**Kick-off: foldable mini camera quadcopter**

Our toy customers want a palm-sized quadcopter that a child of about ten can carry in a pocket, unfold and fly indoors. It has four rotors and a small camera that looks straight ahead. It is flown from a 2.4 GHz handset and sends its picture to a phone by WiFi. Handset and phone are not part of this job. Plan for 100,000 a year. It is a cheap toy, so cost comes first in every choice.

**Size and mass**
- Folded, with propellers on and turned in: at most 70 mm square and 32 mm high.
- Open, over the turning propellers: at most 110 mm square.
- Ready to fly: at most 30 g.

**Flight and charging**
- Six minutes of flight from one 3.7 V lithium cell, on no more than 8 W in the hover.
- Full again within 70 minutes from a 5 V USB lead.

**Handling**
- The arms fold and open by hand, without a tool. They stay open in flight and folded in the pocket, and give way in a crash.
- A finger may push sideways with 10 N at the end of an arm, open or folded.
- A hard landing puts 20 N on the floor of the body.
- A child will leave it switched on on a table at 25 °C. That must not damage it.
- The cell must be out of reach without a tool.

**Our shop**

We mould small plastic parts and fill our own circuit boards. Two limits count. The toolroom can take on one side action in the whole set of moulds, no more. Final assembly is hand work at simple benches, with no soldering once the boards have left their line.

The designer's answer:

**What the pocket and the six minutes demand**

I plan on 26 g. Cell, motors and camera set take 15 g of that, so the mouldings must be thin. The weight is 0.026 × 9.81 = 0.26 N, or 0.064 N a rotor in the hover. The hard loads come from hands: 10 N at the end of an arm is forty times the weight.

The folding arms earn their pivots. On a rigid frame inside 70 mm square, four propellers side by side can be 35 mm at most. For the same lift, ideal rotor power rises as the diameter falls, so against 42 mm they need 1.2 times the power. That brings the flight below six minutes. With folding arms there is room for 42 mm.

**Four arms that chase each other round**

The pivots stand 33 mm apart, and each rotor is 15.6 mm from its pivot. Open, the rotors are 55 mm apart and the swept width is 55 + 42 = 97 mm.

Arms that fold toward each other in pairs would share a side of the body. The two motor axes would then be 33 − 2 × 14.9 = 3.2 mm apart, and the pods are 7.6 mm across. So all four fold the same way round, like a pinwheel, through 118°, and each has a side to itself. Folded, the craft is 50 mm square without propellers. With each propeller turned 8° off its arm, it is 63 mm square over the blades, and neighbouring blades clear by about 2 mm.

**Lift from four bare motors**

Each propeller sits directly on the shaft of a 6 × 14 mm brushed coreless motor. Brushless motors would last longer but need a speed controller each, which a cheap toy can't carry.

The motor stalls at 1.0 mN m and runs free at 48,000 rpm. At 25,000 rpm it gives 1.0 × (1 − 25/48) = 0.48 mN m, its running torque. I estimate 0.107 N a propeller there, so 0.43 N in all, 1.6 to 1.7 times the weight. The bushes inside the motor carry the rotor.

I estimate 1.9 A in the hover, so 1.9 × 3.7 = 7.0 W. With 85 % of 250 mAh used, the flight lasts 0.2125 / 1.9 h = 6.7 minutes.

**A pivot that clicks without bending plastic**

A moulded spring finger would save a piece, but to press the arm against its stop it would have to stay bent for months, and it would relax. I use a stainless coil spring under each cap. It is 6.2 mm long, fitted at 3.1, and at 1.3 N/mm it presses with 4 N. It pushes the arm's drum onto three teeth on the lower shell. The arm rises 0.35 mm to leave them.

The open flanks stand at 45°. At a mean radius of 3.1 mm that gives 4 × 3.1 = 12 mN m before friction, against 1.0 mN m from a stalled motor. With friction I expect about 27 mN m. The flanks push the arm against its stop, so it has no play in flight, yet a crash folds it. The 30° flanks hold it folded.

The drum turns on a 3.4 mm post with 0.1 mm of clearance a side. A 1.4 × 8 screw goes up through each post into a stub of the upper shell. The same four screws close the body and keep the cell out of reach.

**Stops for a child's finger**

The open arm bears on the end of a flanged wall beside its drum, about 4.4 mm from the pivot: 10 × 15.6 / 4.4 = 35 N. If the lower half of the arm carried it all, bending at the wall's outer edge would give about 11 MPa, which is easy for nylon: even moist, it bears about 40 MPa.

The folded arm meets a 1.5 mm rib through the side wall, 6 mm from the pivot, and puts 10 × 15.6 / 6 = 26 N on it. A buttress inside backs the rib. I estimate up to 38 MPa in its corners, which is close to what ABS bears.

**Arms that open like a pod**

A one-piece arm would need the leads threaded through and side actions in the mould. I split it level at z = 16.1. The motor is pressed up into the upper half, the leads are laid in the lower half, and a snap loop joins the two.

Two 0.5 mm leads run up a duct, are pinched between two ribs, and wind on a sleeve round the post. Folding takes up 2.7 mm × 118° = 5.6 mm of lead. A free loop inside the body gives 6.4 mm.

**Cell below, boards above**

Side by side, an 18 mm cell and a 14 mm video board need 32 mm, more than the body's 31 mm. So they are stacked. The cell is taped into the belly, the flight board lies on the seam at z = 14.4, and the video board sits 3 mm above it. Between the cell's insulating sheet and the bare flight board there are 2.0 mm, for the parts underneath and for swelling.

The bought camera set makes 0.3 × 3.7 = 1.1 W of heat. A silicone pad of 5 × 6.5 mm leads it into the flight board's copper: 3 mm / (5 W/m K × 32.5 mm²) is 18 K/W, so a 20 K step. Slots in the belly and the tail let air through.

The control receiver has a wire aerial under the flight board that leaves on the right side. The board's copper planes screen it from the WiFi aerial above. Motors, cell and camera have keyed plugs, so nothing is soldered on the bench.

**One side action, spent on the lights**

At 100,000 a year the shells, arms, propellers and feet are all moulded. The shells are ABS with 1.0 mm walls, stiff and easy to paint. The arms are PA6 with walls of 0.7 to 0.8 mm: it flows into thin pods, bears the snap and runs well on ABS posts. The propellers are PA6 and the feet TPE.

Openings for camera, switch, charging socket and aerial run out at the seam, so the tools open straight. Only the two front light slots need a slide, in the upper shell's mould.

**Putting it together, and opening it again**

1. Build the arms: motor, leads, lower half, foot.
2. Tape in the cell, cover it with its insulating sheet, lay the flight board on its pins and plug the cell in.
3. Drop the arms on their posts and plug in the motors.
4. Lay the pads, lower the camera set, glue the camera in its cradle and plug it in.
5. Drop in the springs, lower the upper shell, drive four screws from below and press on the propellers, grooved hubs beside grooved caps.

For repair, the same screws free the upper shell, and each arm lifts off its post once it is unplugged. Two of the motor sockets lie partly under the video board, which must be peeled up first.

**Check against the brief**

- Folded, 70 mm square and 32 high: met, 63 mm and 28.7 mm.
- Open, 110 mm square: met, 97 mm.
- 30 g: 26 g planned, 4 g under the limit. Only 15 g of the plan is itemised, so the rest must be weighed.
- Six minutes, 8 W: 6.7 minutes and 7.0 W estimated; to be tested.
- Charge in 70 minutes: 0.25 Ah / 0.29 A is 52 minutes, about 60 with the taper; to be tested.
- Folds by hand, holds open and folded, gives way in a crash: to be tested. It is a detent, not a latch.
- 10 N on an arm: to be tested. The arm itself has ample margin; the folded stop has little and is tested first. Unless it proves stronger than I estimate, its rib and buttress must be thicker. Pushed away from its stop, an arm simply folds or opens.
- 20 N on the floor: to be tested.
- Left on at 25 °C: to be tested, and the weakest point. With its supply left on, I expect 80 to 85 °C at the video board, the limit for the ABS pins that touch it. That leaves no margin, so the processor cuts the video board's supply through a transistor once the rotors have stood still for two minutes. By then 1.1 × 120 = 132 J have gone into the two boards and the upper shell. They take up about 6 J/K, so they warm by 22 K, and with the 20 K step the video board reaches about 25 + 22 + 20 = 67 °C. After a flight it starts warmer, so the test begins with a landing. Only 80 − 67 = 13 K are left for that; if they are used up, the two minutes must be shortened. The picture then stops too, until the toy is switched off and on. Over some hours the cell still runs flat, so its protection board's cut-off voltage must be checked against the cell's data sheet.
- Cell out of reach: met. The price is that the owner can't change it without taking the body apart.
- One side action, no bench soldering: met.
- Cost: not costed. The price of a set at 100,000 a year must be worked out before moulds are ordered.

One more point is open: the lead loop has only 0.8 mm to spare. The leads' length tolerance must be set within that, or the loop made longer.

There is also a hazard. Without marks the two hands of propeller are easily swapped, and one wrong propeller tips the craft over at take-off with its blades turning beside a child's hand. So the clockwise propellers have a groove across the hub, 0.8 mm wide and 0.4 mm deep, and the upper shell has the same groove in the caps of their two arms. Grooved goes with grooved and plain with plain, and the leaflet says so. A wrong propeller still fits the shaft; the marks only show the mistake. So the hazard stays open: the processor must also stop the rotors when the craft tips at take-off, which isn't in the model yet.

design.py (build123d, millimetres) builds the pieces and their assembly, and ends with product, the parts list, where each made piece names the folder of its shop programs. Its other words: bodies: what moves as one, the first standing still; joins: how the copies of a body hold; joints: a tree, each at 0 in the pose drawn; holds_by: the pair that keeps a setting, or hand, or load; stops: copies that meet at the end of a range; followers: pushed along until they touch; springs: their two ends; cables: drawn only; order: each copy with the way it comes from, and how far; show: about six seconds of the product at work; yearly: how many are made in a year; spec: the ratings, loads, sizes and flows of such a product; turn: leaves its place by turning; drives: what moves each axis; balances: it walks, flies, swims or balances. Part 1 of 2:

FILE: design.py
"""Foldable mini camera quadcopter: four arms that fold like a pinwheel, four direct-drive rotors."""

from math import asin, copysign, cos, degrees, hypot, pi, radians, sin, tan

from build123d import *


# Axes. The camera looks along -y. A corner's own frame has its origin on the pivot, +x along the open arm, and folds toward +y.
PIVOT_XY = 16.5
ROTOR_XY = 27.5
FOLD = 118
PIVOT_R = hypot(PIVOT_XY, PIVOT_XY)
ARM_L = hypot(ROTOR_XY, ROTOR_XY) - PIVOT_R
ARMS = {"front left": 225, "front right": 315, "rear right": 45, "rear left": 135}
BLADES_AT = {"front left": -49, "front right": 45, "rear right": -56, "rear left": 46}

# All mouldings
WALL = 1
DRAFT = 1
SLIM_DRAFT = 0.6
PLAY = 0.1  # a side, in the pivots' journals and at locating faces
END_PLAY, DRUM_PLAY = 0.15, 0.2  # below each drum, above it when it is lifted, and at the catches; round the drum
LEAD_IN = 0.3
BLEND = 0.3  # of inside corners and of the arms' edges

# Body
BODY_HALF = 15.5
SEAM_Z = 14.4
TRAY_Z = 10.7
FLOOR_Z = 11.8  # the tray's floor is a little thicker, for the stops and pillars
BELLY_Z = 4
BELLY_HALF = 10.6
BELLY_CORNER = 1.2
BELLY_EDGE = 0.6
VENT_W, VENT_TOP, VENT_DEEP, VENT_PITCH, VENTS = 1.2, 6.4, 1.6, 4.2, 6
LEDGE_Z = 17
WAIST, WAIST_HALF = 1.1, 8  # the right side is drawn in to a crease

# The star-shaped roof: corners of one eighth of it
APEX = (0, 0, 24.7)
VALLEY = (8.7, 0, 22.5)
KNUCKLE = (8.7, 8.7, 23)
SHOULDER_XY = (11.7, 6.9)
RIDGE_END = (13, 13, 19.9)
FLANK_FOOT = (12.9, 0, LEDGE_Z)

# Raised pads over the camera and the charging socket, and the tail
PAD_Z = 19.3
NOSE_HALF, NOSE_Y = 3.8, -15.7
HOOD_R, HOOD_Y, HOOD_Z = 3.2, -16.2, 16.3
EYE = [(4, LEDGE_Z), (8.6, LEDGE_Z), (8.6, 17.4), (4, 17.9)]
EYE_Y = -12.4
PORT_PAD_HALF, PORT_HALF = 4.4, 2.9
PORT_NOTCH_W, PORT_NOTCH_X = 2.8, -13.2
TAIL_HALF, TAIL_Y, TAIL_Z = 10, 14.3, 20.1  # a flat deck between the rear flanks
TAIL_LIP = [(0, BODY_HALF), (6.3, 16.4), (9.8, BODY_HALF)]  # one half of the two-pointed lip below it
TAIL_VENT_W, TAIL_VENT_PITCH, TAIL_VENTS = 3, 4, 3  # under the deck's edge; they let the video board's warm air out
AERIAL_Y, AERIAL_NOTCH_W = 3.6, 0.5
AERIAL_GAP = 0.4  # the wire is pressed into its notch and pinched there by the upper shell, as strain relief
SWITCH_NOTCH_W, SWITCH_NOTCH_Z = 3.8, 12.8
TAIL_LAMP_X, TAIL_NOTCH_W, TAIL_NOTCH_Z = 5.5, 2.4, 13.4

# Pivots
CAP_R, CAP_Z, CAP_TOP = 5, 19, 20.4
RIM_W = 0.8
CONE_R, CONE_TIP_R, CONE_TOP, CONE_SIDES = 3.9, 1, 22.4, 8
CONE_ROOM_R, CONE_ROOM_TOP = 3, 20  # its flat top seats the detent spring
EAR_TOP = 12.2
FLANGE_R, FLANGE_Z, FLANGE_TOP = 5.3, 13.2, 15.3
FLANGE_OFF, FLANGE_TOWARD = 0.6, 300  # it lies off centre, so that it widens toward the arm
CORNER_WALL_FROM = 195  # from this angle round to the side of the open arm
POST_D, POST_Z = 3.4, 15.8  # the post stands on the ear and holds the arm while the body is open; the cap's stub meets it at POST_Z
BOSS_D, BOSS_TOP = 4.6, 12.9  # foot of the post, round the screw's head
PILOT_D, PILOT_TOP, SCREW_HOLE_D, HEAD_ROOM_D = 1.1, 21.2, 1.5, 3  # for a 1.4 thread-forming screw
GAP_FROM, GAP_TO, GAP_R, GAP_TOP = 130, 201, 5.6, 17.2  # the upper side wall ends short of the drum, and the roof above it ties the cap to the body
STOP_AT, STOP_W, STOP_IN = 6, 1.5, 4  # a rib through the side wall, so far along it, stops the folded arm; with its buttress inside, it bears 10 N on the pod
PEG_T, PEG_H = 0.6, 0.8  # on each buttress; the four pegs locate the upper shell

# Detents: a steel spring under the cap presses the drum on three teeth of the ear, which lie in its notches when it is open and when it is folded.
# 4 N on flanks of 45 degrees push the arm against its open stop and hold about 27 mN m (1.7 N at the pod); no plastic is bent.
TEETH, TOOTH_TOP_W, LIFT = 3, 0.7, 0.35  # the arm rises by LIFT as it leaves its notches
OPEN_FLANK, FOLDED_FLANK = 45, 30
SPRING_WIRE, SPRING_D, SPRING_COILS, SPRING_FREE = 0.4, 4.5, 2.5, 6.2  # 1.3 N/mm, fitted at 3.1
SPRING_ROOM_D = 4.8

# Arms
ARM_WALL = 0.8  # the pods are too slim for ABS to fill, so the arms are nylon
DRUM_R = 3.9
DRUM_ROOM_R = DRUM_R + DRUM_PLAY
ARM_W = 4.2
ARM_Z, ARM_TOP = EAR_TOP + END_PLAY, CAP_Z - END_PLAY
ARM_SEAM_Z = 16.1
DRUM_TOP = ARM_TOP - LIFT  # under the cap the arm is lower by its lift
SPRING_Z = ARM_SEAM_Z + ARM_WALL
DIMPLE_X, DIMPLE_D, DIMPLE_DEEP = 8, 0.7, 0.15
JOURNAL_R, SLEEVE_R = POST_D / 2 + PLAY, 2.4  # the sleeve keeps the motor leads off the post, and is their spool
SLOT_FROM, SLOT_TO, SLOT_Z = 60, 225, 14.85  # way out for the motor leads; SLOT_Z is the floor of their groove
GRIP_X, GRIP_GAP = 8.7, 0.45  # two cross ribs pinch the leads in the beam; the upper one also locates the arm's halves
POD_R = 3.8
POD_TOP = 23.1
TAB_R = 2
WINDOW_W, WINDOW_Z, WINDOW_CORNER = 3.1, 19.5, 0.6
LEG_WAIST_Z, LEG_END_R, LEG_Z, LEG_EDGE = 7.8, 3.1, 3.8, 0.7
DUCT_W, DUCT_OUT, DUCT_Z = 2.9, 5.1, 6.7
COLLAR_W = 3.9  # flat-sided step between the leg and its duct
LOOP_ANGLE, LOOP_OUT, LOOP_TOP = 60, 0.85, 18.8
LOOP_Z, LOOP_HEEL_Z, LOOP_ROOT_Z = 13.7, 14.1, 14.6
LOOP_EYE_W, LOOP_EYE_TOP = 2, 17.8
BARB_OUT, BARB_W, BARB_H = 0.55, 1.7, 1.5  # its top is square, so a pull draws the loop tighter
TONGUE_ANGLE = 80  # the upper half reaches down behind the loop
FOOT_D = 3.8
STEM_D, STEM_L, STEM_GRIP, BEAD_D = 2, 1.2, 0.1, 2.6  # its stem and bead snap through the leg's floor

# Propellers: rows of radius, chord, blade angle and thickness
PROP_R = 21
BLADE = [(0.9, 3.2, 30, 0.8), (3, 4.7, 29, 0.8), (5, 5.6, 27, 0.8), (8, 6.7, 23, 0.75), (11, 7.5, 19, 0.75), (14, 7.9, 16, 0.7),
         (16.5, 7.4, 14, 0.7), (18.5, 6.1, 13, 0.7), (19.8, 4.5, 12, 0.7), (20.6, 2.8, 12, 0.6), (PROP_R, 1, 12, 0.4)]
BLADE_FULLNESS = 0.6  # 1 would be an elliptic section; it is fuller, so that the edges fill
BLADE_Z, CAMBER_R = 27.1, 16
HUB_D, HUB_Z, HUB_TOP, HUB_EDGE = 4, 26.2, 28.7, 0.7
SPIGOT_D, SPIGOT_Z = 3.2, 23.2
PROP_BORE, PROP_FLATS = 1, 0.75  # three flats in the bore crush on the 0.8 motor shaft, and have room to flow; the core pin is ground
MARK_W, MARK_DEEP = 0.8, 0.4  # groove across the clockwise hubs and across the caps of their arms

# Coreless motor 6 x 14
MOTOR_D, MOTOR_L, MOTOR_SHAFT, MOTOR_E, MOTOR_NOSE = 6, 14, 0.8, 5, 2.2
MOTOR_Z = POD_TOP - ARM_WALL
MOTOR_BORE_R = (MOTOR_D + PLAY) / 2
MOTOR_GRIP, CRUSH_R = 0.2, 0.3  # across four crush ribs in the bore
MOTOR_FLOAT = 0.2  # over the leg's ledge, so that a long can lets the catch close
MOTOR_CAP = 0.4  # the rear cap lies this far inside the rim

# Screw 1.4 x 8
SCREW_D, SCREW_L, SCREW_HEAD_D, SCREW_HEAD_H = 1.4, 8, 2.7, 1.16
SCREW_Z = BOSS_TOP - WALL

# Cell 7 x 18 x 26 and its pads. It lies behind the camera, and has 0.85 free under the board's highest part, so it can swell by 12 %.
CELL_W, CELL_L, CELL_T, CELL_Y = 18, 23, 7, -0.4
STRIP_W, STRIP_L, STRIP_T = 16, 3, 4  # protection board
TAPE_W, TAPE_L, TAPE_T = 14, 18, 0.2
SHEET_W, SHEET_L, SHEET_T = 18, 23, 0.2
PAD_CORNER = 1  # of all die-cut pieces
CELL_Z = BELLY_Z + WALL + TAPE_T

# Flight board
BOARD_HALF, BOARD_T, BOARD_Z = 14.3, 0.8, SEAM_Z
BOARD_TOP = BOARD_Z + BOARD_T
BOARD_CLEAR = 6.8  # its corners keep this far from the pivots
BOARD_CORNER = 0.5
BOARD_TAB_X, BOARD_TAB_HALF = -15.3, 2.75  # carries the charging socket
CELL_NOTCH_W, CELL_NOTCH_Y = 6.6, 10
CAMERA_NOTCH_W, CAMERA_NOTCH_Y = 7.6, -11.7
FEED_X, FEED_Y = 12.9, -4.7  # the receiver's wire aerial is soldered in here
PILLARS = [(12.4, 6.6), (-12.4, -6.6), (12.4, -6.6), (-12.4, 6.6)]  # the first two carry pins
PILLAR_D, PIN_D, PIN_HOLE_D = 1.8, 1, 1.2

# Plugs, sockets and switch on the board
SMALL_PITCH, SMALL_SIDE, SMALL_L, SMALL_H = 1.2, 1.5, 4.3, 1.4  # JST ACH
POWER_PITCH, POWER_W, POWER_L, POWER_H = 2, 8, 7.6, 2  # Molex Pico-Lock 2.0, side entry, in the middle of the board
POWER_PLUG_W, POWER_PLUG_L, POWER_PLUG_IN = 6, 6, 5.5
POWER_GAP_W, POWER_GAP_L = 4.4, 2  # the socket's roof is cut back for the plug's grip
SOCKET_WALL, SOCKET_FLOOR, PLUG_GRIP = 0.5, 0.25, 0.02
MOTOR_SOCKET_XY = (-10.3, -0.6)  # in its corner's frame; the leads enter from the middle of the board
VIDEO_SOCKET_X, CHARGE_SOCKET_X, SWITCH_X = 9.4, -12.6, -12.4
CHARGE_W, CHARGE_L, CHARGE_H = 4, 4.3, 2.9  # JST SH
SWITCH_W, SWITCH_L, SWITCH_H, SWITCH_TRAVEL = 6.7, 2.6, 1.4, 1.5
LEVER_W, LEVER_T, LEVER_OUT = 1.3, 0.8, 2.5

# Camera and video board
CAMERA_Z, BARREL_D, BARREL_Y, LENS_D = 15.5, 4.8, -17, 1.6
HOLDER_W, HOLDER_L, HOLDER_Y = 5.2, 2.1, -14.3
RIB_T, RIB_Y, CHEEK_TOP = 0.9, -12.3, 15.8  # the holder is glued on a rib between two cheeks; their ends also locate the cell
VIDEO_W, VIDEO_L, VIDEO_T, VIDEO_X, VIDEO_Y = 14, 19, 0.8, -2.2, 1.5  # it leaves its socket free from above
VIDEO_PINS, VIDEO_PIN_D = [(-7.2, -3.2), (2.8, 3.2)], 1.2  # under the roof; they keep it down on its pads
FLEX_W, FLEX_T, FLEX_Z = 4.5, 0.2, 17.2
FOAM_W, FOAM_L, FOAM_T, FOAM_X, FOAM_Y = 6.5, 4, 3, 0.7, -6  # stuck under the video board; its bare face lies on the barometer and leaves the port open
PAD_W, PAD_L, PAD_Y = 7, 5, -1  # tapes the video board to the cell's socket
HEAT_W, HEAT_L, HEAT_X, HEAT_Y = 5, 6.5, -6.7, -0.7  # gap filler of 5 W/m K: leads the video board's heat into the flight board's planes
HEAT_SQUEEZE = 0.5  # it is so much thicker than its gap, and the roof's pins press the video board into it with about 2 N
VIDEO_Z = BOARD_TOP + FOAM_T

# Leads
WIRE_D, CELL_WIRE_D = 0.5, 1
WIRE_BEND, WIRE_GAP = 1.55, 0.28  # least bend radius; half the distance between the two leads of a motor
WIRE_R, WIRE_LEAVES = SLEEVE_R + 0.3, 235  # the leads lie one above the other on the sleeve, and leave it on a tangent at this angle
BIGHT = 3.2  # their loop reaches so far past the plug: it gives 6.4, and the fold winds 5.6 on the sleeve
STOWED = -8  # angle of a propeller to its arm, for folding

CORNERS = {name: Rot(0, 0, angle) * Pos(PIVOT_R, 0, 0) for name, angle in ARMS.items()}
ON_BASE = (Align.CENTER, Align.CENTER, Align.MIN)


def polar(r, angle):
    return (r * cos(radians(angle)), r * sin(radians(angle)))


def block(x0, x1, y0, y1, z0, z1):
    """A box between its limits."""
    with BuildPart() as box:
        with Locations((x0, y0, z0)):
            Box(x1 - x0, y1 - y0, z1 - z0, align=Align.MIN)
    return box.part


def turned(outline, start=0, end=360, x=0):
    """An outline of (radius, z) turned about the upright through x, from one angle to another."""
    with BuildPart() as ring:
        with BuildSketch(Plane(origin=(x, 0, 0), x_dir=(*polar(1, start), 0), z_dir=(*polar(1, start - 90), 0))):
            with BuildLine():
                Polyline(*outline, close=True)
            make_face()
        revolve(axis=Axis((x, 0, 0), (0, 0, 1)), revolution_arc=end - start)
    return ring.part


def band(r0, r1, z0, z1):
    """The outline of a plain ring, for turned()."""
    return [(r0, z0), (r1, z0), (r1, z1), (r0, z1)]


def lean(height, angle=DRAFT):
    """How far a drafted wall moves over its height."""
    return height * tan(radians(angle))


def facet(*corners):
    """The plane through three corners, facing up."""
    a, b, c = (Vector(p) for p in corners)
    normal = (b - a).cross(c - a)
    return Plane(origin=a, z_dir=normal if normal.Z > 0 else -normal)


def seam_outline(half):
    """A square, drawn in on its right side."""
    return [(half, half), (-half, half), (-half, -half), (half, -half), (half, -WAIST_HALF), (half - WAIST, 0), (half, WAIST_HALF)]


def hand_mark(top):
    """The groove that pairs a clockwise propeller with its arm's cap, cut down from top."""
    return block(-HUB_D / 2, HUB_D / 2, -MARK_W / 2, MARK_W / 2, top - MARK_DEEP, top)


# ---------------------------------------------------------------- upper shell

def roof(inset=0):
    """The faceted body above the seam, with its two pads and the tail deck; inset moves all faces inward."""
    crown = facet(APEX, VALLEY, KNUCKLE)
    shoulder = Axis((*SHOULDER_XY, 0), (0, 0, 1)).intersect(crown)
    with BuildPart() as quarter:
        with BuildSketch(Plane.XY.offset(SEAM_Z)):
            Polygon((0, 0), (PIVOT_XY, 0), (PIVOT_XY, PIVOT_XY), align=None)
        extrude(amount=APEX[2])
        for plane in (crown, facet(KNUCKLE, shoulder, RIDGE_END), facet(VALLEY, shoulder, FLANK_FOOT)):
            split(bisect_by=plane.offset(-inset), keep=Keep.BOTTOM)
        mirror(about=Plane.XZ)
    with BuildPart() as body:
        with PolarLocations(0, 4):
            add(quarter.part)
        add(block(-PIVOT_XY, PIVOT_XY, -PIVOT_XY, PIVOT_XY, SEAM_Z, LEDGE_Z - inset))
        add(block(-PIVOT_XY, 0, inset - PORT_PAD_HALF, PORT_PAD_HALF - inset, SEAM_Z, PAD_Z - inset))
        add(block(inset - NOSE_HALF, NOSE_HALF - inset, -PIVOT_XY, 0, SEAM_Z, PAD_Z - inset))
        with BuildSketch(Plane.XY.offset(SEAM_Z)):
            Rectangle(2 * (TAIL_HALF - inset), TAIL_Y - inset, align=(Align.CENTER, Align.MIN))
        extrude(amount=TAIL_Z - inset - SEAM_Z, taper=SLIM_DRAFT)
        with BuildSketch(Plane.XY.offset(SEAM_Z)):
            Polygon(*seam_outline(BODY_HALF - inset), align=None)
        extrude(amount=APEX[2], taper=DRAFT, mode=Mode.INTERSECT)
    return body.part


def corner_barrel(start=0, end=360):
    """What lies under a pivot's cap, down to the seam."""
    return turned([(0, SEAM_Z), (CAP_R + lean(CAP_Z - SEAM_Z, SLIM_DRAFT), SEAM_Z), (CAP_R, CAP_Z), (0, CAP_Z)], start, end)


def arm_way(z0, z1):
    """Where the open arm leaves its corner; the wall that this cuts off is the open stop."""
    return block(0, 2 * CAP_R, -ARM_W / 2, CAP_R, z0, z1)


def flange(z):
    """From the seam to z. It stiffens the corner wall, on which the open arm bears."""
    with BuildPart() as rim:
        with BuildSketch(Plane.XY.offset(SEAM_Z)):
            with Locations(polar(FLANGE_OFF, FLANGE_TOWARD)):
                Circle(FLANGE_R)
        extrude(amount=z - SEAM_Z, taper=3 * DRAFT)
        add(turned(band(0, 2 * FLANGE_R, SEAM_Z, z), CORNER_WALL_FROM), mode=Mode.INTERSECT)
    return rim.part


def upper_corner():
    """Cap with its rim and cone, and the flanged wall beside the drum."""
    with BuildPart() as corner:
        add(corner_barrel(CORNER_WALL_FROM))
        add(flange(FLANGE_TOP))
        add(arm_way(SEAM_Z, CAP_Z), mode=Mode.SUBTRACT)
        with BuildSketch(Plane.XZ) as section:
            with BuildLine():
                Polyline((0, CAP_Z), (CAP_R, CAP_Z), (CAP_R, CAP_TOP), (CAP_R - RIM_W, CAP_TOP), (CAP_R - RIM_W, CAP_Z + WALL), (0, CAP_Z + WALL), close=True)
            make_face()
            fillet(section.vertices().group_by(Axis.Y)[-1], RIM_W / 3)
        revolve(axis=Axis.Z)
        for z, r in ((CAP_Z + WALL, CONE_R), (CONE_TOP, CONE_TIP_R)):
            with BuildSketch(Plane.XY.offset(z)):
                RegularPolygon(r, CONE_SIDES)
        loft(ruled=True)
    return corner.part


def upper_corner_room():
    """Room for the drum and the motor leads, and the spring's seat in the cone."""
    with BuildPart() as room:
        add(turned([(0, SEAM_Z), (DRUM_ROOM_R + lean(CAP_Z - SEAM_Z, SLIM_DRAFT), SEAM_Z), (DRUM_ROOM_R, CAP_Z), (CONE_ROOM_R, CAP_Z), (SPRING_ROOM_D / 2, CONE_ROOM_TOP), (0, CONE_ROOM_TOP)]))
        add(turned([(0, SEAM_Z), (GAP_R, SEAM_Z), (GAP_R - lean(GAP_TOP - SEAM_Z), GAP_TOP), (0, GAP_TOP)], GAP_FROM, GAP_TO))
    return room.part


def pivot_stub():
    """The arm's upper journal and the spring's guide; it is also the boss for the body screw."""
    tip, root = (POST_D / 2 + lean(z - SPRING_Z, SLIM_DRAFT) for z in (POST_Z, CONE_ROOM_TOP))
    return turned([(0, POST_Z), (tip - LEAD_IN, POST_Z), (tip, POST_Z + LEAD_IN), (root, CONE_ROOM_TOP), (0, CONE_ROOM_TOP)])


def pilot_hole():
    mouth, end = (PILOT_D / 2 - lean(z - (POST_Z + SCREW_Z + SCREW_L) / 2, SLIM_DRAFT) for z in (POST_Z, PILOT_TOP))
    return turned([(0, POST_Z), (SCREW_HOLE_D / 2, POST_Z), (mouth, POST_Z + LEAD_IN), (end, PILOT_TOP), (0, PILOT_TOP)])


def barrel_seat(up_from=None):
    """The round seat of the camera's barrel; in the upper shell it is open down to the seam."""
    r = BARREL_D / 2 + PLAY
    with BuildPart() as seat:
        with BuildSketch(Plane.XZ.offset(-HOLDER_Y)):
            with Locations((0, CAMERA_Z)):
                Circle(r)
                if up_from:
                    Rectangle(2 * r, CAMERA_Z - up_from, align=(Align.CENTER, Align.MAX))
        extrude(amount=HOLDER_Y - BARREL_Y)
    return seat.part


def tail_lip(inset=0):
    """The two-pointed lip under the tail deck; inset moves its faces inward."""
    back = BODY_HALF - WALL / 2 - inset
    with BuildPart() as lip:
        with BuildSketch(Plane.XY.offset(SEAM_Z)):
            Polygon((0, back), (TAIL_LIP[-1][0], back), *((x, y - inset) for x, y in reversed(TAIL_LIP)), align=None)
            mirror(about=Plane.YZ)
        extrude(amount=LEDGE_Z - inset - SEAM_Z, taper=SLIM_DRAFT)
    return lip.part


def upper_notches():
    """Openings that the core forms from the seam: camera, charging socket, tail vents and the hollow of the tail's lip."""
    inside = BODY_HALF - 2 * WALL
    vents_at = [(k - (TAIL_VENTS - 1) / 2) * TAIL_VENT_PITCH for k in range(TAIL_VENTS)]
    return [barrel_seat(SEAM_Z), tail_lip(WALL),
            block(-PIVOT_XY, -inside, -PORT_HALF, PORT_HALF, SEAM_Z, PAD_Z - WALL),
            *(block(x - TAIL_VENT_W / 2, x + TAIL_VENT_W / 2, TAIL_Y - 2 * WALL, TAIL_Y + PLAY, SEAM_Z, TAIL_Z - WALL) for x in vents_at)]


def eyes():
    """The two wedge-shaped slots of the front lights."""
    with BuildPart() as slots:
        with BuildSketch(Plane.XZ.offset(-EYE_Y)):
            Polygon(*EYE, align=None)
            mirror(about=Plane.YZ)
        extrude(amount=EYE_Y - BARREL_Y)
    return slots.part


def make_upper_shell():
    with BuildPart() as pillars:  # they press the flight board on its seats, and the video board on its pads
        with BuildSketch(Plane.XY.offset(BOARD_TOP)):
            with Locations(*PILLARS):
                Circle(PILLAR_D / 2 - PLAY)
        extrude(amount=APEX[2] - BOARD_TOP, taper=-DRAFT)
        with BuildSketch(Plane.XY.offset(VIDEO_Z + VIDEO_T)):
            with Locations(*VIDEO_PINS):
                Circle(VIDEO_PIN_D / 2)
        extrude(amount=APEX[2] - VIDEO_Z, taper=-DRAFT)
        add(roof(WALL / 2), mode=Mode.INTERSECT)
    with BuildPart() as shell:
        add(roof())
        add(block(-NOSE_HALF, NOSE_HALF, NOSE_Y, HOLDER_Y, LEDGE_Z, PAD_Z))
        with BuildSketch(Plane.XZ.offset(-HOLDER_Y)):  # hood over the camera
            with Locations((0, CAMERA_Z)):
                Circle(HOOD_R)
            with Locations((0, HOOD_Z)):
                Rectangle(2 * HOOD_R, 2 * HOOD_R, align=(Align.CENTER, Align.MAX), mode=Mode.SUBTRACT)
        extrude(amount=HOLDER_Y - HOOD_Y)
        add(tail_lip())
        with Locations(*CORNERS.values()):
            add(upper_corner())
        add(roof(WALL), mode=Mode.SUBTRACT)
        with Locations(*CORNERS.values()):
            add(upper_corner_room(), mode=Mode.SUBTRACT)
            add(pivot_stub())
            add(pilot_hole(), mode=Mode.SUBTRACT)
        add(pillars.part)
        with BuildSketch(Plane.XY.offset(PAD_Z - WALL)):  # two lands hold the camera's holder down and level
            with Locations((0, HOLDER_Y + HOLDER_L / 2)):
                with GridLocations(HOLDER_W - 2 * RIB_T, 0, 2, 1):
                    Rectangle(RIB_T, HOLDER_L - 2 * LEAD_IN)
        extrude(amount=CAMERA_Z + HOLDER_W / 2 - PAD_Z + WALL)
        add(upper_notches(), mode=Mode.SUBTRACT)
        add(block(-PIVOT_XY, PORT_NOTCH_X, -PORT_NOTCH_W / 2, PORT_NOTCH_W / 2, SEAM_Z, APEX[2]), mode=Mode.SUBTRACT)
        add(eyes(), mode=Mode.SUBTRACT)
        with Locations(*[CORNERS[name] for name in CW]):
            add(hand_mark(CONE_TOP), mode=Mode.SUBTRACT)
    return shell.part


# ---------------------------------------------------------------- lower shell

def hull(inset=0):
    """The tray and the belly under the seam; inset moves all faces inward."""
    side = 2 * (BODY_HALF - inset)
    with BuildPart() as tray:
        with BuildSketch(Plane.XY.offset(SEAM_Z)):
            Polygon(*seam_outline(side / 2), align=None)
        extrude(amount=TRAY_Z + (FLOOR_Z - TRAY_Z) * inset / WALL - SEAM_Z, taper=DRAFT)
        fillet([e for e in tray.edges().group_by(Axis.Z)[0] if abs(e.center().X) > BELLY_HALF], BLEND)
    with BuildPart() as body:
        with BuildSketch(Plane.XY.offset(SEAM_Z)):
            Rectangle(2 * (BELLY_HALF - inset), side)
        extrude(amount=BELLY_Z + inset - SEAM_Z, taper=DRAFT)
        fillet(body.edges().group_by(Axis.Z)[1], max(BELLY_CORNER - inset, 2 * BLEND))
        fillet(body.edges().group_by(Axis.Z)[0], max(BELLY_EDGE - inset, BLEND))
        add(tray.part)
    return body.part


def ear(top, start=0):
    """A pivot's ear and what stands on it, up to top."""
    return turned([(0, TRAY_Z), (CAP_R, TRAY_Z), (CAP_R + lean(top - TRAY_Z), top), (0, top)], start)


def lower_corner():
    """The ear under a pivot, and the flanged wall beside the drum."""
    with BuildPart() as corner:
        add(ear(SEAM_Z, CORNER_WALL_FROM))
        add(flange(FLANGE_Z))
        add(arm_way(EAR_TOP, SEAM_Z), mode=Mode.SUBTRACT)
        add(ear(EAR_TOP))
    return corner.part


def folded_way(gap):
    """Where the folded arm lies, with a gap beside it."""
    with BuildPart() as way_:
        with Locations(Rot(0, 0, FOLD)):
            add(block(0, 2 * CAP_R, 0, ARM_W / 2 - lean(ARM_SEAM_Z - SEAM_Z, SLIM_DRAFT) + gap, EAR_TOP, SEAM_Z))
    return way_.part


def lower_corner_room():
    """Room for the drum and the folded arm."""
    with BuildPart() as room:
        add(turned([(0, EAR_TOP), (DRUM_ROOM_R, EAR_TOP), (DRUM_ROOM_R + lean(SEAM_Z - EAR_TOP), SEAM_Z), (0, SEAM_Z)]))
        add(folded_way(DRUM_PLAY))
    return room.part


def tooth(more=0):
    """A detent tooth along +x. With more it is longer and higher between the same two flanks, and cuts a notch."""
    crest = ARM_Z + LIFT
    flank = lambda side, angle, z: (side * (TOOTH_TOP_W / 2 + (crest - z) / tan(radians(angle))), z)
    with BuildPart() as ridge:
        with BuildSketch(Plane.YZ.offset(BOSS_D / 2 - LEAD_IN - more)):
            Polygon(flank(-1, OPEN_FLANK, EAR_TOP), flank(1, FOLDED_FLANK, EAR_TOP), flank(1, FOLDED_FLANK, crest + more), flank(-1, OPEN_FLANK, crest + more), align=None)
        extrude(amount=DRUM_R - PLAY - BOSS_D / 2 + LEAD_IN + 2 * more)
    return ridge.part


def fold_stop():
    """Rib, buttress and peg across the side wall, which runs away from the pivot at 135 degrees."""
    outer = PIVOT_XY - BODY_HALF
    inner = outer + WALL
    face = STOP_AT * tan(radians(FOLD - 135)) + (ARM_W / 2 - lean(ARM_SEAM_Z - SEAM_Z, SLIM_DRAFT)) / cos(radians(FOLD - 135))
    skew = STOP_W / 2 * tan(radians(FOLD - 135))
    with BuildPart() as rib:
        with BuildSketch(Plane.XY.offset(SEAM_Z)):
            Polygon((STOP_AT - STOP_W / 2, face - skew), (STOP_AT + STOP_W / 2, face + skew), (STOP_AT + STOP_W / 2, inner), (STOP_AT - STOP_W / 2, inner), align=None)
        extrude(amount=TRAY_Z + WALL / 2 - SEAM_Z, taper=SLIM_DRAFT)
        with BuildSketch(Plane.YZ.offset(STOP_AT)):
            peg, back, top = inner + PLAY, inner + PLAY + PEG_T, SEAM_Z + PEG_H
            Polygon((inner - WALL / 2, FLOOR_Z), (inner + STOP_IN, FLOOR_Z), (inner + STOP_IN, FLOOR_Z + LEAD_IN), (back, SEAM_Z - PLAY), (back, top),
                    (peg + LEAD_IN, top), (peg, top - LEAD_IN), (peg, SEAM_Z), (inner - WALL / 2, SEAM_Z), align=None)
        extrude(amount=STOP_W / 2, both=True)
    with BuildPart() as stop:
        with Locations(Rot(0, 0, 135)):
            add(rib.part)
    return stop.part


def pivot_fittings():
    """The post on its foot, the detent teeth and the stop of the folded arm."""
    r = BOSS_D / 2
    root, tip = (POST_D / 2 - lean(z - SEAM_Z, SLIM_DRAFT) for z in (BOSS_TOP, POST_Z))
    with BuildPart() as fittings:
        add(turned([(0, TRAY_Z), (DRUM_ROOM_R - PLAY, TRAY_Z), (DRUM_ROOM_R - PLAY, EAR_TOP), (r, EAR_TOP), (r, BOSS_TOP - PLAY), (r - PLAY, BOSS_TOP), (root + PLAY, BOSS_TOP), (root, BOSS_TOP + PLAY),
                    (tip, POST_Z - LEAD_IN), (tip - LEAD_IN, POST_Z), (0, POST_Z)]))
        with PolarLocations(0, TEETH):
            add(tooth())
        add(fold_stop())
    return fittings.part


def screw_room():
    """The head's recess and the clearance hole up the post."""
    r = SCREW_HOLE_D / 2
    return turned([(0, TRAY_Z), (HEAD_ROOM_D / 2, TRAY_Z), (HEAD_ROOM_D / 2, SCREW_Z), (r + lean(POST_Z - SCREW_Z, SLIM_DRAFT), SCREW_Z), (r, POST_Z), (0, POST_Z)])


def camera_cradle():
    """Three ribs up the inside of the nose: the holder lies on the middle one, between the other two."""
    floor, side, wall = BELLY_Z + WALL, (HOLDER_W + PLAY) / 2, WALL / 2 - BODY_HALF
    with BuildPart() as cradle:
        for x, top in ((0, CAMERA_Z - HOLDER_W / 2), (-side - RIB_T / 2, SEAM_Z), (side + RIB_T / 2, SEAM_Z)):
            with BuildSketch(Plane.XY.offset(top)):
                with Locations((x, wall)):
                    Rectangle(RIB_T, RIB_Y - wall, align=(Align.CENTER, Align.MIN))
            extrude(amount=floor - top, taper=-SLIM_DRAFT)
        with BuildSketch(Plane.XZ.offset(-RIB_Y)):
            Polygon((side, SEAM_Z), (side + RIB_T, SEAM_Z), (side + RIB_T, CHEEK_TOP), (side + LEAD_IN, CHEEK_TOP), (side, CHEEK_TOP - LEAD_IN), align=None)
            mirror(about=Plane.YZ)
        extrude(amount=RIB_Y - HOLDER_Y)
    return cradle.part


def lower_notches():
    """Openings that run out at the seam: camera, switch lever, aerial and tail lights."""
    inside = BODY_HALF - 2 * WALL
    return [barrel_seat(),
            block(-PIVOT_XY, -inside, -SWITCH_NOTCH_W / 2, SWITCH_NOTCH_W / 2, SWITCH_NOTCH_Z, SEAM_Z),
            block(inside, PIVOT_XY, AERIAL_Y - AERIAL_NOTCH_W / 2, AERIAL_Y + AERIAL_NOTCH_W / 2, SEAM_Z - AERIAL_GAP, SEAM_Z),
            *(block(x - TAIL_NOTCH_W / 2, x + TAIL_NOTCH_W / 2, inside, PIVOT_XY, TAIL_NOTCH_Z, SEAM_Z) for x in (-TAIL_LAMP_X, TAIL_LAMP_X))]


def vents():
    """Slots across the belly's two long lower edges."""
    with BuildPart() as slots:
        with BuildSketch(Plane.XY.offset(BELLY_Z)):
            with GridLocations(2 * BELLY_HALF, VENT_PITCH, 2, VENTS):
                Rectangle(2 * VENT_DEEP, VENT_W)
        extrude(amount=VENT_TOP - BELLY_Z)
    return slots.part


def make_lower_shell():
    with BuildPart() as shell:
        add(hull())
        with Locations(*CORNERS.values()):
            add(lower_corner())
        add(hull(WALL), mode=Mode.SUBTRACT)
        with Locations(*CORNERS.values()):
            add(lower_corner_room(), mode=Mode.SUBTRACT)
            add(pivot_fittings())
            add(screw_room(), mode=Mode.SUBTRACT)
        with Locations(*[(x, y, FLOOR_Z) for x, y in PILLARS]):  # seats of the board
            Cone(PILLAR_D / 2 + lean(BOARD_Z - FLOOR_Z), PILLAR_D / 2, BOARD_Z - FLOOR_Z, align=ON_BASE)
        with Locations(*PILLARS[:2]):
            add(turned([(0, BOARD_Z), (PIN_D / 2, BOARD_Z), (PIN_D / 2, BOARD_TOP - LEAD_IN - PLAY), (PIN_D / 2 - 2 * PLAY, BOARD_TOP - PLAY), (0, BOARD_TOP - PLAY)]))
        add(camera_cradle())
        add(lower_notches(), mode=Mode.SUBTRACT)
        add(vents(), mode=Mode.SUBTRACT)
    return shell.part


# ---------------------------------------------------------------- arms, drawn in the corner's frame

def arm_body(z):
    """Drum and beam up to the motor's axis, from the arm's seam to z."""
    with BuildPart() as body:
        with BuildSketch(Plane.XY.offset(ARM_SEAM_Z)):
            Circle(DRUM_R)
        extrude(amount=z - ARM_SEAM_Z, taper=SLIM_DRAFT)
        with BuildSketch(Plane.XY.offset(ARM_SEAM_Z)):
            Rectangle(ARM_L, ARM_W, align=(Align.MIN, Align.CENTER))
        extrude(amount=z - ARM_SEAM_Z, taper=SLIM_DRAFT)
        fillet([e for e in body.edges() if abs(e.center().Z - z) < PLAY and e.center().X < ARM_L - PLAY], BLEND)
    return body.part


def channel(z, start, inset=ARM_WALL):
    """The hollow of the beam, from the arm's seam to z, and from start to the motor's axis."""
    with BuildPart() as hollow:
        with BuildSketch(Plane.XY.offset(ARM_SEAM_Z)):
            with Locations((start, 0)):
                Rectangle(ARM_L - start, ARM_W - 2 * inset, align=(Align.MIN, Align.CENTER))
        extrude(amount=z - ARM_SEAM_Z, taper=SLIM_DRAFT)
        fillet([e for e in hollow.edges() if abs(e.center().Z - z) < PLAY and e.center().X < ARM_L - PLAY], BLEND)
    return hollow.part


def motor_windows():
    """Four windows that leave four fingers round the can."""
    high = POD_TOP + WINDOW_CORNER - WINDOW_Z
    with BuildPart() as window:
        for r in (TAB_R / 2, POD_R):
            half = WINDOW_W / 2 * (r + 1) / (POD_R + 1)
            with BuildSketch(Plane.YZ.offset(r)) as section:
                Polygon((-half, WINDOW_Z), (half, WINDOW_Z), (half + lean(high), WINDOW_Z + high), (-half - lean(high), WINDOW_Z + high), align=None)
                fillet(section.vertices().group_by(Axis.Y)[0], WINDOW_CORNER * half / (WINDOW_W / 2))
        loft(ruled=True)
    with BuildPart() as windows:
        with Locations((ARM_L, 0)):
            with PolarLocations(0, 4, 45):
                add(window.part)
    return windows.part


def barb():
    """The catch for the leg's loop, with its ramp below."""
    top, root = LOOP_EYE_TOP - END_PLAY, POD_R - ARM_WALL / 2
    with BuildPart() as catch:
        add(turned([(root, top - BARB_H), (POD_R - 2 * PLAY, top - BARB_H), (POD_R + BARB_OUT, top - LEAD_IN), (POD_R + BARB_OUT, top), (root, top)], -LOOP_ANGLE / 2, LOOP_ANGLE / 2, ARM_L))
        add(block(ARM_L, 2 * ARM_L, -BARB_W / 2, BARB_W / 2, ARM_Z, POD_TOP), mode=Mode.INTERSECT)
    return catch.part


def grip_rib():
    """Reaches down into the lower half's channel, and on to the motor leads."""
    half, tip, root = ARM_W / 2 - ARM_WALL - PLAY / 2, SLOT_Z + GRIP_GAP, DRUM_TOP - ARM_WALL / 2
    with BuildPart() as rib:
        with BuildSketch(Plane.YZ.offset(GRIP_X)):
            Polygon((0, tip), (half - LEAD_IN, tip), (half, tip + LEAD_IN), (half, ARM_SEAM_Z), (half + ARM_WALL / 2, ARM_SEAM_Z), (half + ARM_WALL / 2, root), (0, root), align=None)
            mirror(about=Plane.YZ)
        extrude(amount=ARM_WALL / 2, both=True)
    return rib.part


def crush_rib():
    """Grips the motor's can; its lower end is a lead-in."""
    z = ARM_TOP - ARM_WALL
    return turned([(0, z), (CRUSH_R / 3, z), (CRUSH_R, z + 2 * LEAD_IN), (CRUSH_R, MOTOR_Z), (0, MOTOR_Z)])


def make_upper_arm():
    bore, top_r, cup = MOTOR_BORE_R, POD_R - lean(POD_TOP - ARM_SEAM_Z, SLIM_DRAFT), SPRING_ROOM_D / 2
    tongue_z = LOOP_ROOT_Z + PLAY
    with BuildPart() as arm:
        add(arm_body(ARM_TOP))
        add(turned([(0, DRUM_TOP), (CAP_R + DRUM_PLAY, DRUM_TOP), (CAP_R + DRUM_PLAY + LIFT, ARM_TOP + PLAY), (0, ARM_TOP + PLAY)]), mode=Mode.SUBTRACT)
        add(turned([(0, ARM_SEAM_Z), (POD_R, ARM_SEAM_Z), (top_r, POD_TOP - LEAD_IN), (top_r - LEAD_IN, POD_TOP), (0, POD_TOP)], x=ARM_L))
        add(turned([(bore + PLAY, tongue_z), (POD_R - LEAD_IN, tongue_z), (POD_R, tongue_z + LEAD_IN), (POD_R, ARM_SEAM_Z), (bore + PLAY, ARM_SEAM_Z)], 2 - TONGUE_ANGLE / 2, TONGUE_ANGLE / 2 - 2, ARM_L))
        add(barb())
        add(channel(DRUM_TOP - ARM_WALL, DRUM_R), mode=Mode.SUBTRACT)
        add(grip_rib())
        add(turned([(0, ARM_SEAM_Z), (bore + PLAY, ARM_SEAM_Z), (bore, ARM_SEAM_Z + 2 * LEAD_IN), (bore, MOTOR_Z), (TAB_R, MOTOR_Z), (TAB_R, POD_TOP), (0, POD_TOP)], x=ARM_L), mode=Mode.SUBTRACT)
        with Locations((ARM_L, 0)):
            with PolarLocations((MOTOR_D - MOTOR_GRIP) / 2 + CRUSH_R, 4):
                add(crush_rib())
        add(motor_windows(), mode=Mode.SUBTRACT)
        add(turned([(0, ARM_SEAM_Z), (JOURNAL_R, ARM_SEAM_Z), (JOURNAL_R, SPRING_Z - PLAY), (JOURNAL_R + PLAY, SPRING_Z), (cup, SPRING_Z),  # journal and spring cup
                    (cup + lean(DRUM_TOP - SPRING_Z), DRUM_TOP - LEAD_IN), (cup + LEAD_IN, DRUM_TOP), (0, DRUM_TOP)]), mode=Mode.SUBTRACT)
        with Locations((DIMPLE_X, 0, ARM_TOP)):
            Hole(DIMPLE_D / 2, DIMPLE_DEEP)
    return arm.part


def leg():
    """The pod below the seam: nearly straight down to its waist, then drawn in toward the foot."""
    waist = (POD_R - lean(ARM_SEAM_Z - LEG_WAIST_Z, SLIM_DRAFT), LEG_WAIST_Z)
    with BuildPart() as pod:
        with BuildSketch(Plane.XZ.shift_origin((ARM_L, 0, 0))) as section:
            with BuildLine():
                side = Polyline((LEG_END_R, LEG_Z), (0, LEG_Z), (0, ARM_SEAM_Z), (POD_R, ARM_SEAM_Z), waist)
                TangentArc(waist, (LEG_END_R, LEG_Z), tangent=side % 1)
            make_face()
            fillet(section.vertices().group_by(Axis.Y)[0].sort_by(Axis.X)[-1], LEG_EDGE)
        revolve(axis=Axis((ARM_L, 0, 0), (0, 0, 1)))
    return pod.part


def duct(inset=0):
    """Brings the leads from under the motor up into the beam."""
    with BuildPart() as way:
        with BuildSketch(Plane.XY.offset(ARM_Z + ARM_WALL)):
            with Locations((ARM_L, 0)):
                Rectangle(DUCT_OUT - inset, DUCT_W - 2 * inset, align=(Align.MAX, Align.CENTER))
        extrude(amount=DUCT_Z + inset - ARM_Z - ARM_WALL, taper=SLIM_DRAFT)
    return way.part


def leg_notches():
    """Cut down from the seam: the leads' slot and the room behind the loop."""
    return [turned(band(SLEEVE_R + LEAD_IN, DRUM_R + PLAY, SLOT_Z, ARM_SEAM_Z), SLOT_FROM, SLOT_TO),
            turned(band(0, POD_R + END_PLAY, LOOP_ROOT_Z, ARM_SEAM_Z), -TONGUE_ANGLE / 2, TONGUE_ANGLE / 2, ARM_L)]


def snap_loop():
    """Two legs that grow out of the pod's wall, and a bar that rides over the barb."""
    inner, outer, slant = POD_R + END_PLAY, POD_R + LOOP_OUT, lean(LOOP_TOP - LOOP_ROOT_Z, SLIM_DRAFT)
    with BuildPart() as loop:
        with BuildSketch(Plane(origin=(ARM_L, 0, 0), x_dir=(*polar(1, -LOOP_ANGLE / 2), 0), z_dir=(*polar(1, -LOOP_ANGLE / 2 - 90), 0))) as section:
            Polygon((POD_R - ARM_WALL / 2, LOOP_Z), (POD_R - PLAY, LOOP_Z), (outer, LOOP_HEEL_Z), (outer + slant, ARM_SEAM_Z), (outer, LOOP_TOP - LEAD_IN), (outer - LEAD_IN, LOOP_TOP),
                    (inner + 2 * PLAY, LOOP_TOP), (inner + slant, LOOP_TOP - LEAD_IN), (inner, LOOP_ROOT_Z), (POD_R - ARM_WALL / 2, LOOP_ROOT_Z), align=None)
            fillet(section.vertices().sort_by_distance((inner, LOOP_ROOT_Z, 0))[0], BLEND)
        revolve(axis=Axis((ARM_L, 0, 0), (0, 0, 1)), revolution_arc=LOOP_ANGLE)
        add(block(ARM_L, ARM_L + 2 * POD_R, -LOOP_EYE_W / 2, LOOP_EYE_W / 2, LOOP_Z, LOOP_EYE_TOP), mode=Mode.SUBTRACT)
    return loop.part


def make_lower_arm():
    seat_z, bore, floor = MOTOR_Z - MOTOR_L - MOTOR_FLOAT, MOTOR_BORE_R, LEG_Z + STEM_L
    hole, mouth = (STEM_D - STEM_GRIP) / 2, bore + lean(ARM_SEAM_Z - seat_z, SLIM_DRAFT)
    boss, boss_top = BOSS_D / 2 + END_PLAY, BOSS_TOP + END_PLAY
    with BuildPart() as arm:
        add(arm_body(ARM_Z))
        add(leg())
        add(duct())
        with BuildSketch(Plane.XY.offset(ARM_Z + ARM_WALL)):  # collar
            with Locations((ARM_L, 0)):
                Rectangle(DRUM_R, COLLAR_W, align=(Align.MAX, Align.CENTER))
        extrude(amount=DUCT_Z - ARM_Z - ARM_WALL, taper=SLIM_DRAFT)
        add(channel(ARM_Z + ARM_WALL, DRUM_R + ARM_WALL), mode=Mode.SUBTRACT)
        add(duct(ARM_WALL), mode=Mode.SUBTRACT)
        add(block(GRIP_X - ARM_WALL / 2, GRIP_X + ARM_WALL / 2, (ARM_WALL - ARM_W) / 2, (ARM_W - ARM_WALL) / 2, ARM_Z + ARM_WALL / 2, SLOT_Z))  # rib under the leads
        add(turned([(0, LEG_Z), (hole + LEAD_IN, LEG_Z), (hole, LEG_Z + LEAD_IN), (hole, floor), (LEG_END_R - ARM_WALL, floor), (bore - ARM_WALL / 2, LEG_WAIST_Z), (bore - ARM_WALL / 2, seat_z),
                    (bore, seat_z), (mouth, ARM_SEAM_Z - LEAD_IN), (mouth + 2 * PLAY, ARM_SEAM_Z), (0, ARM_SEAM_Z)], x=ARM_L), mode=Mode.SUBTRACT)
        add(turned([(0, ARM_Z), (boss + PLAY, ARM_Z), (boss, ARM_Z + PLAY), (boss, boss_top), (JOURNAL_R + LEAD_IN, boss_top), (JOURNAL_R, boss_top + LEAD_IN),  # journal
                    (JOURNAL_R, ARM_SEAM_Z), (0, ARM_SEAM_Z)]), mode=Mode.SUBTRACT)
        with BuildSketch(Plane.XY.offset(SLOT_Z)) as groove:  # for the leads, round the sleeve and out into the beam
            Circle(DRUM_R - ARM_WALL)
            Rectangle(CAP_R, ARM_W - 2 * ARM_WALL - PLAY, align=(Align.MIN, Align.CENTER))
            fillet(groove.vertices().group_by(Axis.X)[0], ARM_WALL)
            Circle(SLEEVE_R, mode=Mode.SUBTRACT)
        extrude(amount=ARM_SEAM_Z - SLOT_Z, mode=Mode.SUBTRACT)
        add(leg_notches(), mode=Mode.SUBTRACT)
        add(snap_loop())
        for angle in (0, 360 / TEETH - FOLD):  # each notch meets one tooth when open, and the next when folded
            with PolarLocations(0, TEETH, angle):
                add(tooth(END_PLAY), mode=Mode.SUBTRACT)
    return arm.part


def make_detent_spring():
    with BuildPart() as spring:
        add(turned(band(SPRING_D / 2 - SPRING_WIRE, SPRING_D / 2, 0, CONE_ROOM_TOP - SPRING_Z)))
    return spring.part


def make_foot():
    r, stem, neck = FOOT_D / 2, STEM_D / 2, LEG_Z + STEM_L
    with BuildPart() as foot:
        with BuildSketch(Plane.XZ):
            with BuildLine():
                RadiusArc((0, 0), (r, r), -r)
                Polyline((r, r), (r, LEG_Z), (stem, LEG_Z), (stem, neck), (BEAD_D / 2, neck), (BEAD_D / 2, neck + LEAD_IN), (stem - LEAD_IN, neck + STEM_L), (0, neck + STEM_L), (0, 0))
            make_face()
        revolve(axis=Axis.Z)
    return foot.part


# ---------------------------------------------------------------- propellers

def camber(y, angle, hand):
    """Height of a blade's middle surface, y across the blade; hand is 1 for anticlockwise, -1 for clockwise."""
    return BLADE_Z + hand * y * tan(radians(angle)) - y * y / (2 * CAMBER_R)


def propeller(hand):
    with BuildPart() as blade:
        for r, chord, angle, thick in BLADE:
            around = [(chord / 2 * sin(k * pi / 8), copysign(thick / 2 * abs(round(cos(k * pi / 8), 9)) ** BLADE_FULLNESS, cos(k * pi / 8))) for k in range(16)]
            with BuildSketch(Plane.YZ.offset(r)):
                with BuildLine():
                    add(Edge.make_spline([Vector(y, camber(y, angle, hand) + t) for y, t in around], periodic=True, parameters=list(range(17))))
                make_face()
        loft()
    with BuildPart() as prop:
        with BuildSketch(Plane.XZ) as section:
            with BuildLine():
                Polyline((0, SPIGOT_Z), (SPIGOT_D / 2 - lean(HUB_Z - SPIGOT_Z), SPIGOT_Z), (SPIGOT_D / 2, HUB_Z - LEAD_IN), (HUB_D / 2, HUB_Z), (HUB_D / 2, HUB_TOP), (0, HUB_TOP), close=True)
            make_face()
            fillet(section.vertices().group_by(Axis.Y)[-1].sort_by(Axis.X)[-1], HUB_EDGE)
        revolve(axis=Axis.Z)
        with PolarLocations(0, 2):
            add(blade.part)
        with BuildSketch(Plane.XY.offset(SPIGOT_Z)):
            Circle(PROP_BORE / 2)
            RegularPolygon(PROP_FLATS / 2, 3, major_radius=False, mode=Mode.INTERSECT)
        extrude(amount=MOTOR_Z + MOTOR_E - SPIGOT_Z, mode=Mode.SUBTRACT)
        with Locations((0, 0, SPIGOT_Z)):
            Cone(PROP_BORE / 2 + LEAD_IN, LEAD_IN, PROP_BORE / 2, align=ON_BASE, mode=Mode.SUBTRACT)
        if hand < 0:
            add(hand_mark(HUB_TOP), mode=Mode.SUBTRACT)
    return prop.part


def make_propeller_ccw():
    return propeller(1)


def make_propeller_cw():
    return propeller(-1)


# ---------------------------------------------------------------- flight board and die-cut pads

def board_outline():
    """Cut back at the pivots, notched for the camera and the cell's leads."""
    with BuildSketch() as outline:
        Polygon(*seam_outline(BOARD_HALF), align=None)
        Rectangle(2 * (PIVOT_R - BOARD_CLEAR), 2 * (PIVOT_R - BOARD_CLEAR), rotation=45, mode=Mode.INTERSECT)
        Rectangle(-BOARD_TAB_X, 2 * BOARD_TAB_HALF, align=(Align.MAX, Align.CENTER))
        with Locations((0, CAMERA_NOTCH_Y)):
            Rectangle(CAMERA_NOTCH_W, BOARD_HALF, align=(Align.CENTER, Align.MAX), mode=Mode.SUBTRACT)
        with Locations((0, CELL_NOTCH_Y)):
            Rectangle(CELL_NOTCH_W, BOARD_HALF, align=(Align.CENTER, Align.MIN), mode=Mode.SUBTRACT)
        fillet([v for v in outline.vertices() if v.X > BOARD_TAB_X + PLAY], BOARD_CORNER)
    return outline.sketch


def make_flight_board():
    with BuildPart() as board:
        with BuildSketch():
            add(board_outline())
            with Locations(*PILLARS[:2]):
                Circle(PIN_HOLE_D / 2, mode=Mode.SUBTRACT)
        extrude(amount=BOARD_T)
    return board.part


def pad(width, length, thick):
    with BuildPart() as cut:
        with BuildSketch():
            RectangleRounded(width, length, PAD_CORNER)
        extrude(amount=thick)
    return cut.part


def make_cell_tape():
    return pad(TAPE_W, TAPE_L, TAPE_T)


def make_insulating_sheet():
    return pad(SHEET_W, SHEET_L, SHEET_T)


def make_barometer_foam():
    return pad(FOAM_W, FOAM_L, FOAM_T)


def make_video_pad():
    return pad(PAD_W, PAD_L, FOAM_T - POWER_H)


def make_heat_pad():
    return pad(HEAT_W, HEAT_L, FOAM_T + HEAT_SQUEEZE)


# ---------------------------------------------------------------- bought parts

def make_motor_can():
    with BuildPart() as can:
        with Locations((0, 0, -MOTOR_L)):
            Cylinder(MOTOR_D / 2, MOTOR_L, align=ON_BASE)
        fillet(can.edges().group_by(Axis.Z)[-1], 0.3)
        Cylinder(MOTOR_NOSE / 2, 0.5, align=ON_BASE)  # front bush
        with Locations((0, 0, -MOTOR_L)):
            Cylinder(MOTOR_D / 2 - 0.5, MOTOR_CAP, align=ON_BASE, mode=Mode.SUBTRACT)
        with Locations((0, 0, 0.5)):
            Hole(MOTOR_SHAFT / 2 + 0.03, MOTOR_L - 1.5)
    return can.part

def make_motor_shaft():
    with BuildPart() as shaft:
        with Locations((0, 0, 3 - MOTOR_L)):
            Cylinder(MOTOR_SHAFT / 2, MOTOR_E + MOTOR_L - 3, align=ON_BASE)
        chamfer(shaft.edges().group_by(Axis.Z)[-1], 0.1)
    return shaft.part


def make_screw():
    r, head = SCREW_D / 2, SCREW_HEAD_D / 2
    with BuildPart() as screw:
        add(turned([(0, -SCREW_L), (0.15, -SCREW_L), (r, 1.1 - SCREW_L), (r, 0), (head, 0), (head, 0.65), (head - 0.4, SCREW_HEAD_H), (0, SCREW_HEAD_H)]))
        with Locations((0, 0, SCREW_HEAD_H)):
            with PolarLocations(0, 2, angular_range=180):
                Box(1.5, 0.35, 1.2, mode=Mode.SUBTRACT)  # cross recess
    return screw.part


def make_cell():
    with BuildPart() as cell:
        Box(CELL_W, CELL_L, CELL_T, align=ON_BASE)
        fillet(cell.edges().filter_by(Axis.Y), 0.2 * CELL_T)
        fillet(cell.faces().sort_by(Axis.Y)[0].edges(), 0.1 * CELL_T)
    return cell.part


def make_cell_protection():
    with BuildPart() as strip:
        with Locations((0, (CELL_L + STRIP_L) / 2, CELL_T / 2)):
            Box(STRIP_W, STRIP_L, STRIP_T)
        fillet(strip.faces().sort_by(Axis.Y)[-1].edges(), 0.5)
    return strip.part


def plug(width, length, height, grip=PLUG_GRIP):
    """A low plug that is pushed down into its socket; its leads leave toward +x, and a lug on one side keys it."""
    with BuildPart() as housing:
        add(block(2 * SOCKET_WALL - length / 2, length / 2, SOCKET_WALL - width / 2 - grip, width / 2 - SOCKET_WALL + grip, SOCKET_FLOOR, height))
        add(block(-SOCKET_WALL, SOCKET_WALL, 0, width / 2, SOCKET_FLOOR, height))
    return housing.part


def socket(width, length, height):
    with BuildPart() as housing:
        Box(length, width, height, align=ON_BASE)
        add(plug(width, length, height, grip=0), mode=Mode.SUBTRACT)
    return housing.part


MOTOR_PLUG = (SMALL_PITCH + 2 * SMALL_SIDE, SMALL_L, SMALL_H)
VIDEO_PLUG = (3 * SMALL_PITCH + 2 * SMALL_SIDE, SMALL_L, SMALL_H)


def make_motor_socket():
    return socket(*MOTOR_PLUG)


def make_motor_plug():
    return plug(*MOTOR_PLUG)


def make_video_socket():
    return socket(*VIDEO_PLUG)


def make_video_plug():
    return plug(*VIDEO_PLUG)


def cell_plug(grip):
    """It slides along the board into the socket's mouth; its leads leave toward +x, and a rib on its top keys it."""
    nose = POWER_L / 2 - POWER_PLUG_IN
    with BuildPart() as housing:
        add(block(nose, nose + POWER_PLUG_L, -POWER_PLUG_W / 2 - grip, POWER_PLUG_W / 2 + grip, SOCKET_FLOOR, POWER_H - SOCKET_WALL))
        chamfer(housing.edges().filter_by(Axis.Z).group_by(Axis.X)[0], LEAD_IN)
        add(block(nose, nose + POWER_PLUG_L, POWER_PITCH / 2, POWER_PITCH / 2 + SOCKET_WALL, SOCKET_FLOOR, POWER_H - SOCKET_FLOOR))
        add(block(POWER_L / 2 - POWER_GAP_L, nose + POWER_PLUG_L, -POWER_GAP_W / 2, POWER_GAP_W / 2, SOCKET_FLOOR, POWER_H))  # grip
    return housing.part


def make_cell_socket():
    """Its mouth looks toward +x."""
    with BuildPart() as housing:
        Box(POWER_L, POWER_W, POWER_H, align=ON_BASE)
        add(cell_plug(0), mode=Mode.SUBTRACT)
    return housing.part


def make_cell_plug():
    return cell_plug(PLUG_GRIP)


def make_charging_socket():
    """Its mouth looks toward +x."""
    with BuildPart() as housing:
        Box(CHARGE_L, CHARGE_W, CHARGE_H, align=ON_BASE)
        add(block(-CHARGE_L / 4, CHARGE_L / 2, SOCKET_WALL - CHARGE_W / 2, CHARGE_W / 2 - SOCKET_WALL, SOCKET_WALL, CHARGE_H - SOCKET_WALL), mode=Mode.SUBTRACT)
        with Locations((0, 0, 0.6 * CHARGE_H)):
            with GridLocations(0, 1, 1, 2):
                Box(CHARGE_L / 2, 0.2, 0.6)  # blades
    return housing.part


def make_switch_body():
    """Its lever stands out toward +x."""
    with BuildPart() as body:
        Box(SWITCH_L, SWITCH_W, SWITCH_H, align=ON_BASE)
        with Locations((SWITCH_L / 2, 0, SWITCH_H / 2)):
            Box(SWITCH_L, LEVER_W + SWITCH_TRAVEL, LEVER_T + PLAY, mode=Mode.SUBTRACT)
    return body.part


def make_switch_lever():
    """Drawn at off; toward the nose it joins the switch's pins 1 and 2."""
    with BuildPart() as lever:
        with Locations((0, SWITCH_TRAVEL / 2, SWITCH_H / 2)):
            Box(SWITCH_L / 2 + LEVER_OUT, LEVER_W, LEVER_T, align=(Align.MIN, Align.CENTER, Align.CENTER))
    return lever.part


def make_camera():
    """Sensor holder and lens barrel; it looks along +z from the holder's front."""
    out = HOLDER_Y - BARREL_Y
    with BuildPart() as camera:
        Box(HOLDER_W, HOLDER_W, HOLDER_L, align=(Align.CENTER, Align.CENTER, Align.MAX))
        add(turned([(0, 0), (BARREL_D / 2, 0), (BARREL_D / 2, out - 0.2), (BARREL_D / 2 - 0.2, out), (BARREL_D / 2 - 0.6, out), (LENS_D / 2, out - 0.4), (LENS_D / 2, out - 0.8), (0, out - 0.8)]))
    return camera.part


def make_camera_lens():
    with BuildPart() as lens:
        with Locations((0, 0, HOLDER_Y - BARREL_Y - 0.8)):
            Cylinder(LENS_D / 2, 0.6, align=ON_BASE)
        fillet(lens.edges().group_by(Axis.Z)[-1], 0.2)
    return lens.part


def make_camera_flex():
    """It rises in an S, so that the video board doesn't pull on the camera."""
    start, end = (HOLDER_Y + HOLDER_L, FLEX_Z), (VIDEO_Y - VIDEO_L / 2, VIDEO_Z + VIDEO_T + 0.4)
    with BuildPart() as strip:
        with BuildSketch(Plane.YZ):
            with BuildLine():
                for up in (0, FLEX_T):
                    Spline((start[0], start[1] + up), (end[0], end[1] + up), tangents=((1, 0), (1, 0)))
                for y, z in (start, end):
                    Line((y, z), (y, z + FLEX_T))
            make_face()
        extrude(amount=FLEX_W / 2, both=True)
    return strip.part


def make_video_board():
    with BuildPart() as board:
        add(pad(VIDEO_W, VIDEO_L, VIDEO_T))
        # WiFi chip, memory, crystal, regulator, and the ceramic aerial in the corner furthest from the receiver's wire
        for x, y, w, l, h in ((-1, -2, 6, 6, 0.9), (1, 5.5, 4, 4, 0.9), (4.8, -5, 3.2, 2.5, 0.8), (4.8, -1.5, 2.9, 1.6, 1.1), (-5.7, 6.5, 1.6, 3.2, 1.3)):
            with Locations((x, y, VIDEO_T)):
                Box(w, l, h, align=ON_BASE)
        with Locations((-VIDEO_X, -VIDEO_L / 2, VIDEO_T)):
            Box(FLEX_W + 2, 2, 1, align=(Align.CENTER, Align.MIN, Align.MIN))  # socket of the flexible strip
    return board.part


# ---------------------------------------------------------------- places

ROTORS = {name: corner * Pos(ARM_L, 0, 0) for name, corner in CORNERS.items()}
PROPS = {name: ROTORS[name] * Rot(0, 0, BLADES_AT[name] - ARMS[name]) for name in ARMS}
CCW, CW = ("front left", "rear right"), ("front right", "rear left")
MOTOR_SOCKETS = {name: corner * Pos(*MOTOR_SOCKET_XY, BOARD_TOP) * Rot(0, 0, 180) for name, corner in CORNERS.items()}
VIDEO_SOCKET = Pos(VIDEO_SOCKET_X, 0, BOARD_TOP) * Rot(0, 0, 180)
CELL_SOCKET = Pos(0, 0, BOARD_TOP) * Rot(0, 0, 90)
CHARGE_SOCKET = Pos(CHARGE_SOCKET_X, 0, BOARD_TOP) * Rot(0, 0, 180)
SWITCH = Pos(SWITCH_X, 0, BOARD_Z) * Rot(0, 180, 0)
CAMERA = Pos(0, HOLDER_Y, CAMERA_Z) * Rot(90, 0, 0)
CELL = Pos(0, CELL_Y, CELL_Z)
